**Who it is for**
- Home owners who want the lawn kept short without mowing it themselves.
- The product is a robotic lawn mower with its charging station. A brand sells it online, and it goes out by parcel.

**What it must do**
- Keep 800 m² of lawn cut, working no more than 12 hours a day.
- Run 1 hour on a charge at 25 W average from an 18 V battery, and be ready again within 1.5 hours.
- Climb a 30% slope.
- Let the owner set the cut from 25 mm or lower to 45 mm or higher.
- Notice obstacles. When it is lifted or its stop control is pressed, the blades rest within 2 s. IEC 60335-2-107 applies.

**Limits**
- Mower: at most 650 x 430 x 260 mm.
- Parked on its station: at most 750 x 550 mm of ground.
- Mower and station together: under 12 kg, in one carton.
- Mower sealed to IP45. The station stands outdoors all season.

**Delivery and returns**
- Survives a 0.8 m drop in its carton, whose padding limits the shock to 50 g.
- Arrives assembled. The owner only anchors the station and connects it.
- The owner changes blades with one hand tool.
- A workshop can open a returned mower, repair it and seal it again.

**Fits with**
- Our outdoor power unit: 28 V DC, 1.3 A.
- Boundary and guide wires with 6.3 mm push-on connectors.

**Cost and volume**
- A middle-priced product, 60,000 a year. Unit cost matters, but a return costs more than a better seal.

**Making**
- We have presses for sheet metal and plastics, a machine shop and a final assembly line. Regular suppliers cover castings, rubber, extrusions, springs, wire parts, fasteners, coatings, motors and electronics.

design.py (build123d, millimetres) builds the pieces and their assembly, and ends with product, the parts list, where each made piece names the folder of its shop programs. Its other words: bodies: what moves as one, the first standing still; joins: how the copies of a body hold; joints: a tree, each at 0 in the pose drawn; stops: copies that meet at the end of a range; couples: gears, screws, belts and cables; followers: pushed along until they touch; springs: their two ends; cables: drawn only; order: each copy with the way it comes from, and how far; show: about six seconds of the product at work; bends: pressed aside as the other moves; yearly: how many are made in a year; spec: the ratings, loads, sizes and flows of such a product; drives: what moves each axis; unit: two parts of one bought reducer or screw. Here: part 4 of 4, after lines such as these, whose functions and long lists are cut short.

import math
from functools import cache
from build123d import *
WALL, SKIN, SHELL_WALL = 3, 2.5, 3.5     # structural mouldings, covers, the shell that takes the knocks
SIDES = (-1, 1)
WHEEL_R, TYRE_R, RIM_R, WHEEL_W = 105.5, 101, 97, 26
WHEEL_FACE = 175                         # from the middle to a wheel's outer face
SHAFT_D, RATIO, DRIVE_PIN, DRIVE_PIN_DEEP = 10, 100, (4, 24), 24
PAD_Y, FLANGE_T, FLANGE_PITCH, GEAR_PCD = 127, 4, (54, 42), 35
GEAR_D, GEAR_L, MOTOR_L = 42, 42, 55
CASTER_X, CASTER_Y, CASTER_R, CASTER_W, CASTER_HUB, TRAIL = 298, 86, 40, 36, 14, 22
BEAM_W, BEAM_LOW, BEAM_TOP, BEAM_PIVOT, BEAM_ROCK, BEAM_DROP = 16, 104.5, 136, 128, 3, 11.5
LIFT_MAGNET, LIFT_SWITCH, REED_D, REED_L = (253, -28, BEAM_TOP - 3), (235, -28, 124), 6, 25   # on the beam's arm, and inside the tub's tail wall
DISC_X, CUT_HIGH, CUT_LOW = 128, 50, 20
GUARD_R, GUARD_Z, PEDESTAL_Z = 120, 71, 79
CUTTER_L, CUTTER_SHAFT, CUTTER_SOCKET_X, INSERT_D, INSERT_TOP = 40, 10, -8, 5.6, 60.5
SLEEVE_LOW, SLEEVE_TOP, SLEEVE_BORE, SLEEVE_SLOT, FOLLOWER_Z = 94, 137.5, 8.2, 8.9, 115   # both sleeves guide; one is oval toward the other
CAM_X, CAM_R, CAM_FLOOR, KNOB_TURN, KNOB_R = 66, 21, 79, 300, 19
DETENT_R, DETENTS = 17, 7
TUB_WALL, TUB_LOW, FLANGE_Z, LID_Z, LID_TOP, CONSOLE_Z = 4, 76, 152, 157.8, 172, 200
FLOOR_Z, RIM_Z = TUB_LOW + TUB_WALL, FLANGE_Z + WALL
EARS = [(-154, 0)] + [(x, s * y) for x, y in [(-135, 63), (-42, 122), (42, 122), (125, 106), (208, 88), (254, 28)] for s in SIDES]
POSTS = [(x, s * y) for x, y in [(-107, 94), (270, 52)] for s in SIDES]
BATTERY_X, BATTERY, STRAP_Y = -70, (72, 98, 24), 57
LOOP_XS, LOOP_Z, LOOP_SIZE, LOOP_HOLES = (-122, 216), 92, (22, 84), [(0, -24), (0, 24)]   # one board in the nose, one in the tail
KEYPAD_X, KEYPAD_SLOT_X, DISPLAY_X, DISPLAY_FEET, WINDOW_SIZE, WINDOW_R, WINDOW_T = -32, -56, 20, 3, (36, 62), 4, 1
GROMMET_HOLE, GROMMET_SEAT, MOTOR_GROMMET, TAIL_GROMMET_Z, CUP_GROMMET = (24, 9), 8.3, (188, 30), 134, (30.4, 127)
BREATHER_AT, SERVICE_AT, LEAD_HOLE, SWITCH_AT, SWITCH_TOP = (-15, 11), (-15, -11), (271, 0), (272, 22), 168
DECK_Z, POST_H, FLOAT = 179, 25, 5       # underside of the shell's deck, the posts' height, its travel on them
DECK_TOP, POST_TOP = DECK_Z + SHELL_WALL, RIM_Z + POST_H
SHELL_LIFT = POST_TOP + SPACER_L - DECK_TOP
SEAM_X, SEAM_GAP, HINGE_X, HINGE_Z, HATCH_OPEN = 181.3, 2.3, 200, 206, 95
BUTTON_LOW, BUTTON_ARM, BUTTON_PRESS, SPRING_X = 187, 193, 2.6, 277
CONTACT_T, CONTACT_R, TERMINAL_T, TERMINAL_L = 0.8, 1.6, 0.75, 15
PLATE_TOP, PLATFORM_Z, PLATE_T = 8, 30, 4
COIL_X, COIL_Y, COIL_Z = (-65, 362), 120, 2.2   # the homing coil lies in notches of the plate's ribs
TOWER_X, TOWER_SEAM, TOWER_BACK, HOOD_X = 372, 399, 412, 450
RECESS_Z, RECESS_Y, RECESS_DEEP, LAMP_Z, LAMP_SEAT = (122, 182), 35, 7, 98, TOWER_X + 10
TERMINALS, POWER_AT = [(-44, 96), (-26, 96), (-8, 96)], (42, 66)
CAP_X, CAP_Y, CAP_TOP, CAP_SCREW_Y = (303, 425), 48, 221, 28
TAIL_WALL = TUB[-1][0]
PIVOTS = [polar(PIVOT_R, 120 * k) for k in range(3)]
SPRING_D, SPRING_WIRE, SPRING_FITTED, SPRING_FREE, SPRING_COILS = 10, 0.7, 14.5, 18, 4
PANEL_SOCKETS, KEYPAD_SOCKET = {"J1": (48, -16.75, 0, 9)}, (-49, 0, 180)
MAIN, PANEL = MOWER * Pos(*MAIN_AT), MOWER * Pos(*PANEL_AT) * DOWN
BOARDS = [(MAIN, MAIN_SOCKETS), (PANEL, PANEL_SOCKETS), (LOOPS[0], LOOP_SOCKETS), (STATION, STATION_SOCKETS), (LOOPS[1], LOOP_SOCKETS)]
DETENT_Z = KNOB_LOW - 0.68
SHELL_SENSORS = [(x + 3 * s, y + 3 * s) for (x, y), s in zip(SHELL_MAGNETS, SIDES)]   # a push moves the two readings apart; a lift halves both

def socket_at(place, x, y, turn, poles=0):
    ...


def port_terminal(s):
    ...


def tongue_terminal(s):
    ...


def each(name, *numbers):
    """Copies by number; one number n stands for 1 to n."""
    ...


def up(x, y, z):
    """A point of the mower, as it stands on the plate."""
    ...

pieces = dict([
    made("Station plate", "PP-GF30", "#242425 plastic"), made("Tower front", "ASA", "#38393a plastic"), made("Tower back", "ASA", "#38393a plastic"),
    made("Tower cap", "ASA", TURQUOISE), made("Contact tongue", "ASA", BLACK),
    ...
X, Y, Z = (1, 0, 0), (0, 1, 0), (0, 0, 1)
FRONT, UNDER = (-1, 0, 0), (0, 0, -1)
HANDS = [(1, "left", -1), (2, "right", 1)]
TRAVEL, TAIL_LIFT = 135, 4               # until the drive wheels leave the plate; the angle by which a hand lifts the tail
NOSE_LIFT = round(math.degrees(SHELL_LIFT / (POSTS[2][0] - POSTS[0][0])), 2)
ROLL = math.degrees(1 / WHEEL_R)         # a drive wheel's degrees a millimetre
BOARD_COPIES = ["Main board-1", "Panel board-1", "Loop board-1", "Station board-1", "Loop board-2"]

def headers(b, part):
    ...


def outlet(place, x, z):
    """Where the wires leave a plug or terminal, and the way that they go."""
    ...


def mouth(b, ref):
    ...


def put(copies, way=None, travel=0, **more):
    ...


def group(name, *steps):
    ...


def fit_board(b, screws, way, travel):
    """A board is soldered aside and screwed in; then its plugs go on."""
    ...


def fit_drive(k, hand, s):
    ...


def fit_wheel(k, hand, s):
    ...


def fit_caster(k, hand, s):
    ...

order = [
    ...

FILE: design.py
    group("tower", put("Tower front-1"), put("Status lamp-1", X, 40), group("tongue", put("Contact tongue-1"), put(each("Tongue contact", 2), X, 95)), put("@tongue", X, 110),
          put(each("Tongue terminal", 2), X, 30), put(each("Tongue screw", 2), X, 30),
          *fit_board(3, each("Station board screw", 2), X, 40),
          group("tower back", put("Tower back-1"), put(each("Wire terminal", 3) + ["Power socket-1"], X, 55)), put("@tower back", X, 30), put(each("Tower screw", 4), X, 70),
          put("Tower cap-1", Z, 80), put(each("Cap screw", 2), UNDER, 200)),
    put("@tower", Z, 30), put(each("Foot screw", 4), UNDER, 45),
    group("mower", put("Lower chassis-1"), *[step for k, name in enumerate(("Breather", "Service socket"), 1) for step in (group(name.lower(), put(f"{name}-1"), put(f"Floor O-ring-{k}", Z, 15)), put(f"@{name.lower()}", UNDER, 20))],
          put("Spindle O-ring-1", UNDER, 80), put("Spindle bush-1", UNDER, 80), put(each("Guide rod", 2), UNDER, 90), put(["Switch body-1", "Switch plunger-1"], Z, 30),
          put("Lift switch-1", Z, 40), *[step for side in HANDS for step in fit_drive(*side)],
          group("spindle", put("Height spindle-1"), put("Cross pin-1", X, 25), put("Height cam-1", Z, 145), put("Cross pin-2", X, 25), put("Spindle washer-1", Z, 90)),
          group("guard", put("Disc guard-1"), put("Blade shaft seal-1", UNDER, 35), put(["Housing O-ring-1", *each("Motor screw seal", 3)], Z, 20), put(["Blade stator-1", "Blade rotor-1"], Z, 40),
                put(each("Blade motor screw", 3), UNDER, 45), put("Disc hub-1", UNDER, 25), put("Hub washer-1", UNDER, 10), put("Hub screw-1", UNDER, 15), put("Motor plug-1", X, 15)),
          # the motor's lead has both its grommets on; one plug goes in through the housing's port to the motor, and the slack is drawn out as the guard goes on.
          # The other plug goes up through the well's roof, and its grommet is pressed in from below while the unit still hangs under the rods
          group("cutter", put("Motor housing-1"), put("Follower pin-1", FRONT, 25), put("@spindle", UNDER, 150), put("@guard", UNDER, 70), put(each("Guard screw", 4), UNDER, 45), put("Grommet-3", X, 20)),
          put("Grommet-1", UNDER, 150), put("@cutter", UNDER, 150), put("Cross pin-3", path=[[16, 0, 0], [0, 0, 30]]),
          group("disc", put("Blade disc-1"), put(each("Disc insert", 3), Z, 20), put(each("Blade", 3), UNDER, 10), put(each("Blade screw", 3), UNDER, 15)),
          put("@disc", UNDER, 20), put(each("Disc screw", 3), UNDER, 20),
          *[put([f"{part}-{k}" for part in ("Post foot", "Rubber post", "Post head")], Z, 65) for k in range(1, 5)], put(each("Post screw", 4), UNDER, 130),
          # the tail brings its lead with the grommet on; it slips into the shelf's slot, and its plug goes in through the tail wall
          group("tail", put("Rear skirt-1"),
                group("port", put("Charging port-1"), *[put(f"Port contact-{k}", path=[[0, -0.4 * s, 0], [-60, 0, 0]]) for k, _, s in HANDS], put(each("Port terminal", 2), FRONT, 20), put(each("Contact screw", 2), FRONT, 20)),
                put("@port", Z, 40), put(each("Port screw", 2), Z, 40),
                group("axle", put("Caster beam-1"), put(["Beam pin-1", "Stop pin-1"], X, 40), put("Lift magnet-1", Z, 15), put(each("Caster bush", 1, 3), UNDER, 15), put(each("Caster bush", 2, 4), Z, 25),
                      *[step for side in HANDS for step in fit_caster(*side)]),
                put("@axle", UNDER, 120), put(each("Pivot clamp", 2), UNDER, 135), put(each("Clamp screw", 4), UNDER, 150)),
          put("@tail", X, 200), put(each("Skirt screw", 4), Z, 80), put("Grommet-2", path=[[16, 0, 0], [0, 0, -150]]), put("Switch plug-1", UNDER, 150),
          *fit_board(2, each("Loop board screw", 1, 2), Z, 140), *fit_board(4, each("Loop board screw", 3, 4), Z, 140),
          put("Battery-1", Z, 140), group("strap", put("Battery strap-1"), put("Battery pad-1", UNDER, 10)), put("@strap", Z, 120), put(each("Strap screw", 2), Z, 130),
          *fit_board(0, each("Main board screw", 4), Z, 80), put("Seal cord-1", Z, 65),
          # the keypad's tail goes through its slot before the panel board; the lid's leads are plugged in while it is held 100 above the tub
          group("lid", put("Upper chassis-1"), put(["Display window-1", "Keypad-1", "Spindle O-ring-2"], Z, 15), put("Spindle bush-2", Z, 15), put(["Detent body-1", "Detent ball-1"], Z, 20),
                *fit_board(1, each("Panel board screw", 4), UNDER, 50), put(each("Shell sensor", 2), UNDER, 20)),
          put("@lid", Z, 100), put(each("Lid screw", len(EARS)), Z, 70), put("Height knob-1", Z, 20), put("Knob screw-1", Z, 20), *[step for side in HANDS for step in fit_wheel(*side)],
          group("shell", put("Body shell-1"), put("Bumper-1", FRONT, 70), put(each("Shell magnet", 2) + ["Catch magnet-1", "Button spring-1"], Z, 55),
                group("lidded hatch", put("Hatch-1"), put(["Hatch magnet-1", "Catch magnet-2"], UNDER, 30)),
                group("hinge", put("@lidded hatch"), put("Stop button-1", X, 50), put("Hinge pin-1", Y, 90)), put("@hinge", Z, 60), put("Rear panel-1", Z, 50), put(each("Panel screw", 4), UNDER, 160)),
          put("@shell", Z, 190), put(each("Shell screw", 2) + each("Nose spacer", 2), Z, 60), put(each("Nose washer", 2), Z, 50), put(each("Nose screw", 2), Z, 60),
          put("Top cover-1", Z, 70), put("Trim-1", Z, 60)),
    put("@mower", path=[[0, 0, 2.6], [-110, 0, 0], [0, 0, 240]]),
]


def copies_in(steps):
    return [c for step in steps for c in (copies_in(step["steps"]) if "group" in step else step["put"]) if c[0] != "@"]


moving = {
    "shell": ["Body shell-1", "Bumper-1", "Top cover-1", "Trim-1", "Rear panel-1", "Hinge pin-1", "Button spring-1", "Catch magnet-1", *each("Panel screw", 4), *each("Shell magnet", 2), *each("Shell screw", 2), *each("Post head", 3, 4)],
    **{f"{hand} post": [f"{part}-{k}" for part in ("Post head", "Nose spacer", "Nose washer", "Nose screw")] for k, hand, _ in HANDS},
    "hatch": ["Hatch-1", "Hatch magnet-1", "Catch magnet-2"], "button": ["Stop button-1"], "plunger": ["Switch plunger-1"],
    "knob": ["Height spindle-1", "Height cam-1", "Height knob-1", "Knob screw-1", "Spindle washer-1", *each("Cross pin", 3)], "detent": ["Detent ball-1"],
    "cutter": ["Motor housing-1", "Follower pin-1", "Grommet-3", "Disc guard-1", "Housing O-ring-1", "Blade shaft seal-1", "Blade stator-1", "Motor plug-1", *each("Guard screw", 4), *each("Blade motor screw", 3), *each("Motor screw seal", 3)],
    "disc": ["Blade rotor-1", "Disc hub-1", "Hub washer-1", "Hub screw-1", "Blade disc-1", *each("Disc screw", 3), *each("Disc insert", 3), *each("Blade screw", 3)],
    **{f"blade {k}": [f"Blade-{k}"] for k in (1, 2, 3)},
    "beam": ["Caster beam-1", "Beam pin-1", "Stop pin-1", "Lift magnet-1", *each("Caster bush", 4)],
    **{f"{hand} wheel": [f"{part}-{k}" for part in ("Gearbox output", "Axle bearing inner ring", "Drive pin", "Drive wheel", "Tyre", "Wheel insert", "Wheel washer", "Wheel nut", "Hub cap")] for k, hand, _ in HANDS},
    **{f"{hand} rotor": [f"Drive rotor-{k}"] for k, hand, _ in HANDS},
    **{f"{hand} fork": [f"{part}-{k}" for part in ("Caster rod", "Axle cap", "Push-on ring", "Stem pin", "Axle pin", "Stem washer", "Axle washer")] for k, hand, _ in HANDS},
    **{f"{hand} caster": each("Caster half", 2 * k - 1, 2 * k) for k, hand, _ in HANDS},
}
bodies = {"station": copies_in(order[:4]), "chassis": [c for c in copies_in(order[4:]) if not any(c in body for body in moving.values())], **moving}


def joint(name, kind, on, moves, at, axis, **more):
    return {"name": name, "type": kind, "on": on, "moves": moves, "at": up(*at), "axis": list(axis), **more}

joints = [
    joint("travel", "turn-slide", "station", "chassis", (0, 0, WHEEL_R), FRONT, about=[0, -1, 0], range={"slide": [0, TRAVEL], "turn": [0, TAIL_LIFT]}, after={"travel.slide": TRAVEL}, holds_by="hand", lifts_off=True, comes_out=True),
    *[joint(f"{hand} wheel", "hinge", "chassis", f"{hand} wheel", (0, s * (WHEEL_FACE - WHEEL_W / 2), WHEEL_R), (0, -1, 0)) for _, hand, s in HANDS],
    *[joint(f"{hand} rotor", "hinge", "chassis", f"{hand} rotor", (0, s * (PAD_Y - GEAR_L), WHEEL_R), (0, -1, 0)) for _, hand, s in HANDS],
    joint("height knob", "hinge", "chassis", "knob", (CAM_X, 0, CONSOLE_Z), Z, range=[0, KNOB_TURN], holds_by=["Detent ball-1", "Height knob-1"]),
    joint("detent", "slide", "chassis", "detent", (CAM_X - DETENT_R, 0, DETENT_Z), Z, range=[-0.9, 0]),
    joint("cutting height", "slide", "chassis", "cutter", (DISC_X, 0, SLEEVE_TOP), Z, range=[CUT_LOW - CUT_HIGH, 0]),
    joint("blade disc", "hinge", "cutter", "disc", (DISC_X, 0, PEDESTAL_Z), Z),
    *[joint(f"blade {k + 1}", "hinge", "disc", f"blade {k + 1}", (DISC_X + x, y, CUT_HIGH), Z) for k, (x, y) in enumerate(PIVOTS)],
    joint("rear axle", "turn-slide", "chassis", "beam", (CASTER_X, 0, BEAM_PIVOT), Z, about=list(X), range={"slide": [-BEAM_DROP, 0], "turn": [-BEAM_ROCK, BEAM_ROCK]}, holds_by="load",
          after={"travel.slide": TRAVEL, "travel.turn": TAIL_LIFT}),
    *[joint(f"{hand} swivel", "hinge", "beam", f"{hand} fork", (CASTER_X, s * CASTER_Y, BEAM_LOW), Z, after={"travel.slide": TRAVEL}) for _, hand, s in HANDS],
    *[joint(f"{hand} caster", "hinge", f"{hand} fork", f"{hand} caster", (CASTER_X - TRAIL, s * CASTER_Y, CASTER_R), (0, -1, 0)) for _, hand, s in HANDS],
    # Its four rubber posts centre the shell, and its weight seats the nose. No track guides it: it also sways sideways
    joint("collision", "turn-slide", "chassis", "shell", (POSTS[2][0], 0, POST_TOP), X, about=list(Y), range={"slide": [-FLOAT, FLOAT], "turn": [0, NOSE_LIFT]}),
    # As the nose is lifted, the front posts stay behind, and their spacers slide down through the deck
    *[joint(f"{hand} post", "slide", "shell", f"{hand} post", (*POSTS[k - 1], DECK_TOP), Z, range=[-SHELL_LIFT, 0], holds_by="load") for k, hand, _ in HANDS],
    # Two magnets hold the hatch shut, and it stays open past its balance point
    joint("hatch", "hinge", "shell", "hatch", (HINGE_X, 0, HINGE_Z), Y, range=[0, HATCH_OPEN], holds_by="hand"),
    joint("stop button", "hinge", "shell", "button", (HINGE_X, 0, HINGE_Z), Y, range=[0, BUTTON_PRESS]),
    joint("stop switch", "slide", "chassis", "plunger", (*SWITCH_AT, RIM_Z), Z, range=[-5, 1]),
]

stops = [{"joint": name, "at": at, "between": [a, b]} for name, ends, a, b in [
    ("height knob", (0, KNOB_TURN), "Height knob-1", "Upper chassis-1"), ("cutting height", (0,), "Motor housing-1", "Lower chassis-1"),
    ("rear axle.turn", (-BEAM_ROCK, BEAM_ROCK), "Stop pin-1", "Pivot clamp-1"), ("rear axle.slide", (-BEAM_DROP,), "Stop pin-1", "Pivot clamp-1"), ("rear axle.slide", (0,), "Beam pin-1", "Rear skirt-1"),
    ("collision.slide", (-FLOAT, FLOAT), "Body shell-1", "Upper chassis-1"),
    *[(f"{hand} post", (at,), f"{part}-{k}", "Body shell-1") for k, hand, _ in HANDS for part, at in (("Post head", 0), ("Nose washer", -SHELL_LIFT))],
    ("hatch", (0,), "Hatch-1", "Body shell-1"), ("hatch", (HATCH_OPEN,), "Hatch-1", "Rear panel-1"),
    ("stop button", (0,), "Stop button-1", "Rear panel-1"), ("stop button", (BUTTON_PRESS,), "Stop button-1", "Body shell-1")] for at in ends]


def joined(how, *pairs):
    return [[copy, host, how] for copies, host in pairs for copy in ([copies] if isinstance(copies, str) else copies)]


joins = [
    *joined("snap", (["Tower front-1", "Tower back-1"], "Station plate-1"), (each("Wire terminal", 3) + ["Power socket-1"], "Tower back-1"),
            (["Top cover-1", "Trim-1"], "Body shell-1"), (["Breather-1", "Service socket-1", "Switch body-1"], "Lower chassis-1"),
            *[([f"Wheel insert-{k}", f"Hub cap-{k}"], f"Drive wheel-{k}") for k in (1, 2)]),
    *joined("overmould", *[(f"Tyre-{k}", f"Drive wheel-{k}") for k in (1, 2)]),
    *joined("glue", (["Display window-1", "Keypad-1", *each("Shell sensor", 2)], "Upper chassis-1"), ("Status lamp-1", "Tower front-1"), ("Battery pad-1", "Battery strap-1"),
            ("Lift magnet-1", "Caster beam-1"),
            (["Bumper-1", "Catch magnet-1", *each("Shell magnet", 2)], "Body shell-1"), (["Hatch magnet-1", "Catch magnet-2"], "Hatch-1")),
    *joined("solder", (["Display-1", "Keypad socket-1"], "Panel board-1"), *[(headers(b, "socket"), copy) for b, copy in enumerate(BOARD_COPIES)]),
    # Plugs hold by friction ribs, grommets also by their lips, and the disc's inserts are melted in
    *joined("press", *[pair for b in range(len(BOARDS)) for pair in zip(headers(b, "plug"), headers(b, "socket"))], ("Motor plug-1", "Blade stator-1"), ("Switch plug-1", "Switch body-1"),
            (["Grommet-1", "Grommet-2", "Spindle bush-1", "Lift switch-1", *each("Guide rod", 2)], "Lower chassis-1"), (["Spindle bush-2", "Detent body-1"], "Upper chassis-1"),   # the knob also shuts these two in
            *[([f"Axle seal-{k}", f"Axle bearing outer ring-{k}"], f"Motor flange-{k}") for k in (1, 2)], *[([f"Axle bearing inner ring-{k}", f"Drive pin-{k}"], f"Gearbox output-{k}") for k in (1, 2)],
            (["Follower pin-1", "Grommet-3"], "Motor housing-1"), ("Blade shaft seal-1", "Disc guard-1"), (each("Disc insert", 3), "Blade disc-1"),
            (["Height cam-1", *each("Cross pin", 3)], "Height spindle-1"), (["Beam pin-1", "Stop pin-1", *each("Caster bush", 4)], "Caster beam-1"),
            *[(moving[f"{hand} fork"][1:5], f"Caster rod-{k}") for k, hand, _ in HANDS], *[moving[f"{hand} caster"] for _, hand, _ in HANDS]),
]


BREAKOUT = (TAIL_WALL + 14, 0, TAIL_GROMMET_Z)


def cable(d, colour, b, ref, *points, start=None):
    """From a plug on board b, through points on the mower's chassis or in the station; a point may have its way and its body."""
    body, lift = ("station", lambda *p: list(p)) if b == 3 else ("chassis", up)
    through = [[body, *(start or mouth(b, ref))]]
    places = [through[0][1]] + [lift(*p[:3]) for p in points]
    for k, p in enumerate(points, 1):
        way = Vector(p[3]) if len(p) > 3 else (Vector(places[min(k + 1, len(points))]) - Vector(places[k - 1])).normalized()
        through.append([p[4] if len(p) > 4 else body, places[k], [round(v, 2) for v in way]])
    return {"d": d, "finish": f"{colour} rubber", "through": through}


def branch(colour, *points):
    return cable(2, colour, 0, "J2", *points, start=(up(*BREAKOUT), list(X)))


def into(found, lift=PLATE_TOP):
    """The last point of a cable that runs into this outlet."""
    (x, y, z), way = found
    return x, y, z - lift, tuple(-v for v in way)


def coil():
    """One turn under the plate, from the tower's hole and back to it."""
    (x0, x1), y, z, r = COIL_X, COIL_Y, COIL_Z, 12
    turn = [(x1, y - r, z, Y), (x1 - r, y, z, FRONT), (x0 + r, y, z, FRONT), (x0, y - r, z, (0, -1, 0)), (x0, r - y, z, (0, -1, 0)), (x0 + r, -y, z, X), (x1 - r, -y, z, X), (x1, r - y, z, Y)]
    return [(TOWER_SEAM, CAP_SCREW_Y + 1, 32, UNDER), (TOWER_SEAM, CAP_SCREW_Y + 1, 20, UNDER), (382, 31, 6, FRONT), (x1, 42, z, Y), *turn,
            (x1, 19, z, Y), (382, 27, 6, X), (TOWER_SEAM, CAP_SCREW_Y - 1, 20, Z), (TOWER_SEAM, CAP_SCREW_Y - 1, 32, Z)]


# Rails: 28 V 1.3 A from the plug-in supply, fused at 2 A in the station, which charges at 1.2 A up to 21 V once it finds the mower on its contacts; battery 18 V, fused at 5 A.
# Station board and main board each step down to 3.3 V. The mower's controller switches the charge, by the thermistor and the pack's voltage. Switched off by its on/off key, the mower is parted from its battery.
# Left and right wheel motor, limited to 1.5 A: drivers U3 and U4, sockets J3 and J4. Blade motor, limited to 2.5 A: driver U5, socket J5. Each cable has three phases and five Hall wires.
# The stop switch (J2), the lift switch (J10) and the watchdog each clear a latch that only the start key sets. Past the controller, it cuts the motors' rail at once and closes their brake transistors,
# which stop the disc in 1.5 s through resistors, and keep the wheels' windings shorted, also while the mower is off.
# Battery and thermistor J1; charging contacts J2; loop sensors J6 and J11; keypad, display, buzzer, tilt and hatch sensors J7; shell sensors for collision and nose lift J8; service socket J9.
cables = [
    cable(4, "red", 0, "J1", (6, -31, 152), (-14, -27, 124), (-32, -26, 104), (BATTERY_X + 20, -26, 102.5, FRONT)),
    *[cable(4, "grey", 0, ref, (96, s * 78, 156), (52, s * 72, 146), (34, s * 30, 126, (0, -s, -0.5)), (19, s * 14, 115, (-1, 0, -0.3)), (2, s * (PAD_Y - GEAR_L - MOTOR_L), 110, (0, s, 0))) for ref, s in (("J3", -1), ("J4", 1))],
    cable(4, "black", 0, "J5", (*MOTOR_GROMMET, 147, UNDER), (*MOTOR_GROMMET, 130, UNDER), (187, 26, 106), (184, 2, 92, (0, -1, 0), "cutter"), (182, -22, 110, Z, "cutter"), (175, -10, 125, (-0.4, 0.9, 0.2), "cutter"),
          (DISC_X + CUP_GROMMET[0] + 2, 0, CUP_GROMMET[1], FRONT, "cutter"), (DISC_X + 19, 0, CUP_GROMMET[1], FRONT, "cutter"), (DISC_X + CUTTER_SOCKET_X + 6.5, 0, PEDESTAL_Z + CUTTER_L + 3, FRONT, "cutter")),
    cable(4, "black", 0, "J2", (205, 0, 151), (TAIL_WALL - 9, 0, TAIL_GROMMET_Z, X), (TAIL_WALL + 8, 0, TAIL_GROMMET_Z, X), (*BREAKOUT, X)),   # four cores, which part outside the tub
    *[branch(colour, (267, s * 1.5, 139), (LEAD_HOLE[0], s * 2, 153, Z), (273, s * 2.5, 166), (281, s * 4, 172), into(outlet(port_terminal(s), TERMINAL_L, 2.15))) for colour, s in (("red", -1), ("black", 1))],
    branch("grey", (265, 4, 129), (269, 13, 122), (*SWITCH_AT, RIM_Z - 24, Z)),
    cable(2, "black", 0, "J10", (205, -33, 161), (226, -29, 160), (*LIFT_SWITCH[:2], LIFT_SWITCH[2] + REED_L, UNDER)),
    cable(4, "grey", 0, "J6", (-10, -2, 152), (-66, 14, 132), (-102, 28, 132), (LOOP_XS[0], 31, 116, UNDER), into(mouth(2, "J1"))),
    cable(4, "grey", 0, "J11", (204, -20, 156), (LOOP_XS[1] - 1, -28, 136), (LOOP_XS[1], -31, 116, UNDER), into(mouth(4, "J1"))),
    # the lid's three leads lie in loops over the battery
    cable(4, "grey", 0, "J7", (-5, 38, 154), (-55, 44, 142), (-92, 20, 140), (-72, -14, 146), (-20, -22, 162), (36, -14, 173), (56, 3, 177, Y), into(mouth(1, "J1"))),
    *[cable(2, "black", 0, "J8", (0, 10 + s * 4, 158), (-60, s * 12, 152), (-104, s * 34, 150), (-70, s * 62, 152), (-10, s * 62, 158), (4, s * 80, 164), (x + 6, y, LID_TOP - WALL - 1.5, FRONT)) for (x, y), s in zip(SHELL_SENSORS, SIDES)],
    cable(3, "black", 0, "J9", (60, -78, 154), (34, -66, 122), (28, -42, 100), (24, -16, 98), (0, -11, 99), (*SERVICE_AT, TUB_LOW + 9, UNDER)),
    cable(0.3, "white", 1, "J2", (-71, 0, 186, Z), (-63, 0, 191, X), (KEYPAD_SLOT_X, 0, 196, Z), (KEYPAD_SLOT_X, 0, CONSOLE_Z, Z), start=outlet(socket_at(PANEL, *KEYPAD_SOCKET), 2.6, 1)),
    # the leads of the tower's back have loops, so that it can lie beside the front
    cable(3, "white", 3, "J1", (392, 18, 38), (398, -20, 40), (402, -36, 58), (397, -15, 72), (392, 20, 68), (393, 35, 66), (TOWER_BACK - 8, *POWER_AT, X)),
    *[cable(1.5, "green", 3, "J2", (389, y / 2 - 8, z + 26), (396, y / 2 - 8, z + 52), (402, y * 0.8, z + 26), (400, y, z + 7, UNDER), (TOWER_BACK - 5, y, z, X)) for y, z in TERMINALS],
    *[cable(1, colour, 3, "J2", (392, s - 18, 108), (396, s - 4, 104), (LAMP_SEAT + 5, s * 1.27, LAMP_Z, FRONT)) for colour, s in (("red", -1), ("black", 1))],
    *[cable(2, colour, 3, "J3", (392, 14 + s * 14, 114), (396, s * 50, 130), (396, s * 54.5, 145, Z), into(outlet(tongue_terminal(s), TERMINAL_L, 2.15), 0)) for colour, s in (("red", -1), ("black", 1))],
    cable(1.5, "brown", 3, "J2", (396, -8, 114), (402, 18, 85), *coil(), (404, 24, 80), (402, 21, 104, Z), (396, 20, 110, FRONT), into(mouth(3, "J3"), 0)),   # homing coil
]

product = {
    "name": "Robotic lawn mower with charging station", "yearly": 60000, "pieces": pieces, "bodies": bodies, "joins": joins, "joints": joints, "stops": stops,
    "couples": [{"follows": f"{hand} rotor", "drive": f"{hand} wheel", "ratio": RATIO, "between": [f"Drive rotor-{k}", f"Gearbox output-{k}"], "unit": True} for k, hand, _ in HANDS],
    "followers": [{"joint": "cutting height", "between": ["Follower pin-1", "Height cam-1"], "toward": -1}, {"joint": "detent", "between": ["Detent ball-1", "Height knob-1"], "toward": 1},
                  {"joint": "stop switch", "between": ["Switch plunger-1", "Stop button-1"], "toward": 1}, {"joint": "rear axle.slide", "between": ["Caster half-1", "Station plate-1"], "toward": -1}],
    "springs": [{"copy": "Button spring-1", "from": ["shell", up(SPRING_X, 0, DECK_TOP)], "to": ["button", up(SPRING_X, 0, DECK_TOP + SPRING_FITTED)]}]
    + [{"copy": f"Rubber post-{k + 1}", "from": ["chassis", up(*at, RIM_Z + 1.5)], "to": [body, up(*at, POST_TOP - 1.5)]}
       for k, (at, body) in enumerate(zip(POSTS, ("left post", "right post", "shell", "shell")))],
    "bends": [[f"Tongue contact-{k}", f"Port contact-{k}"] for k in (1, 2)],
    "drives": [{"joint": f"{hand} wheel", "by": [f"Drive stator-{k}", f"Drive rotor-{k}"], "rated": 2.5, "peak": 4.5, "speed": 210} for k, hand, _ in HANDS]
    + [{"joint": "blade disc", "by": ["Blade stator-1", "Blade rotor-1"], "rated": 0.08, "peak": 0.15, "speed": 15000}],
    "cables": cables, "order": order,
    "show": [{"move": {"hatch": HATCH_OPEN}, "seconds": 0.8}, {"move": {"height knob": 200}, "seconds": 1}, {"move": {"hatch": 0}, "seconds": 0.7},
             {"move": {"travel.slide": TRAVEL, "left wheel": TRAVEL * ROLL, "right wheel": TRAVEL * ROLL, "left caster": math.degrees(TRAVEL / CASTER_R), "right caster": math.degrees(TRAVEL / CASTER_R), "blade disc": 1440}, "seconds": 2, "steady": True},
             {"move": {"collision.slide": FLOAT, "blade disc": 1620}, "seconds": 0.2, "steady": True}, {"move": {"collision.slide": 0, "blade disc": 1800}, "seconds": 0.2, "steady": True},
             {"move": {"left swivel": 180, "right swivel": -180, "blade disc": 2520}, "seconds": 0.9, "steady": True},
             {"move": {"travel.turn": TAIL_LIFT, "blade disc": 2700}, "seconds": 0.5}, {"move": {"travel.turn": 0}, "seconds": 0.4},
             {"move": {"collision.turn": NOSE_LIFT, "left post": -SHELL_LIFT, "right post": -SHELL_LIFT}, "seconds": 0.2}, {"move": {"collision.turn": 0, "left post": 0, "right post": 0}, "seconds": 0.2},
             {"move": {"stop button": BUTTON_PRESS}, "seconds": 0.3}],
    "spec": {"grams": 10600, "volts": 18, "watts": 25, "ip": 45, "run_hours": 1},
}
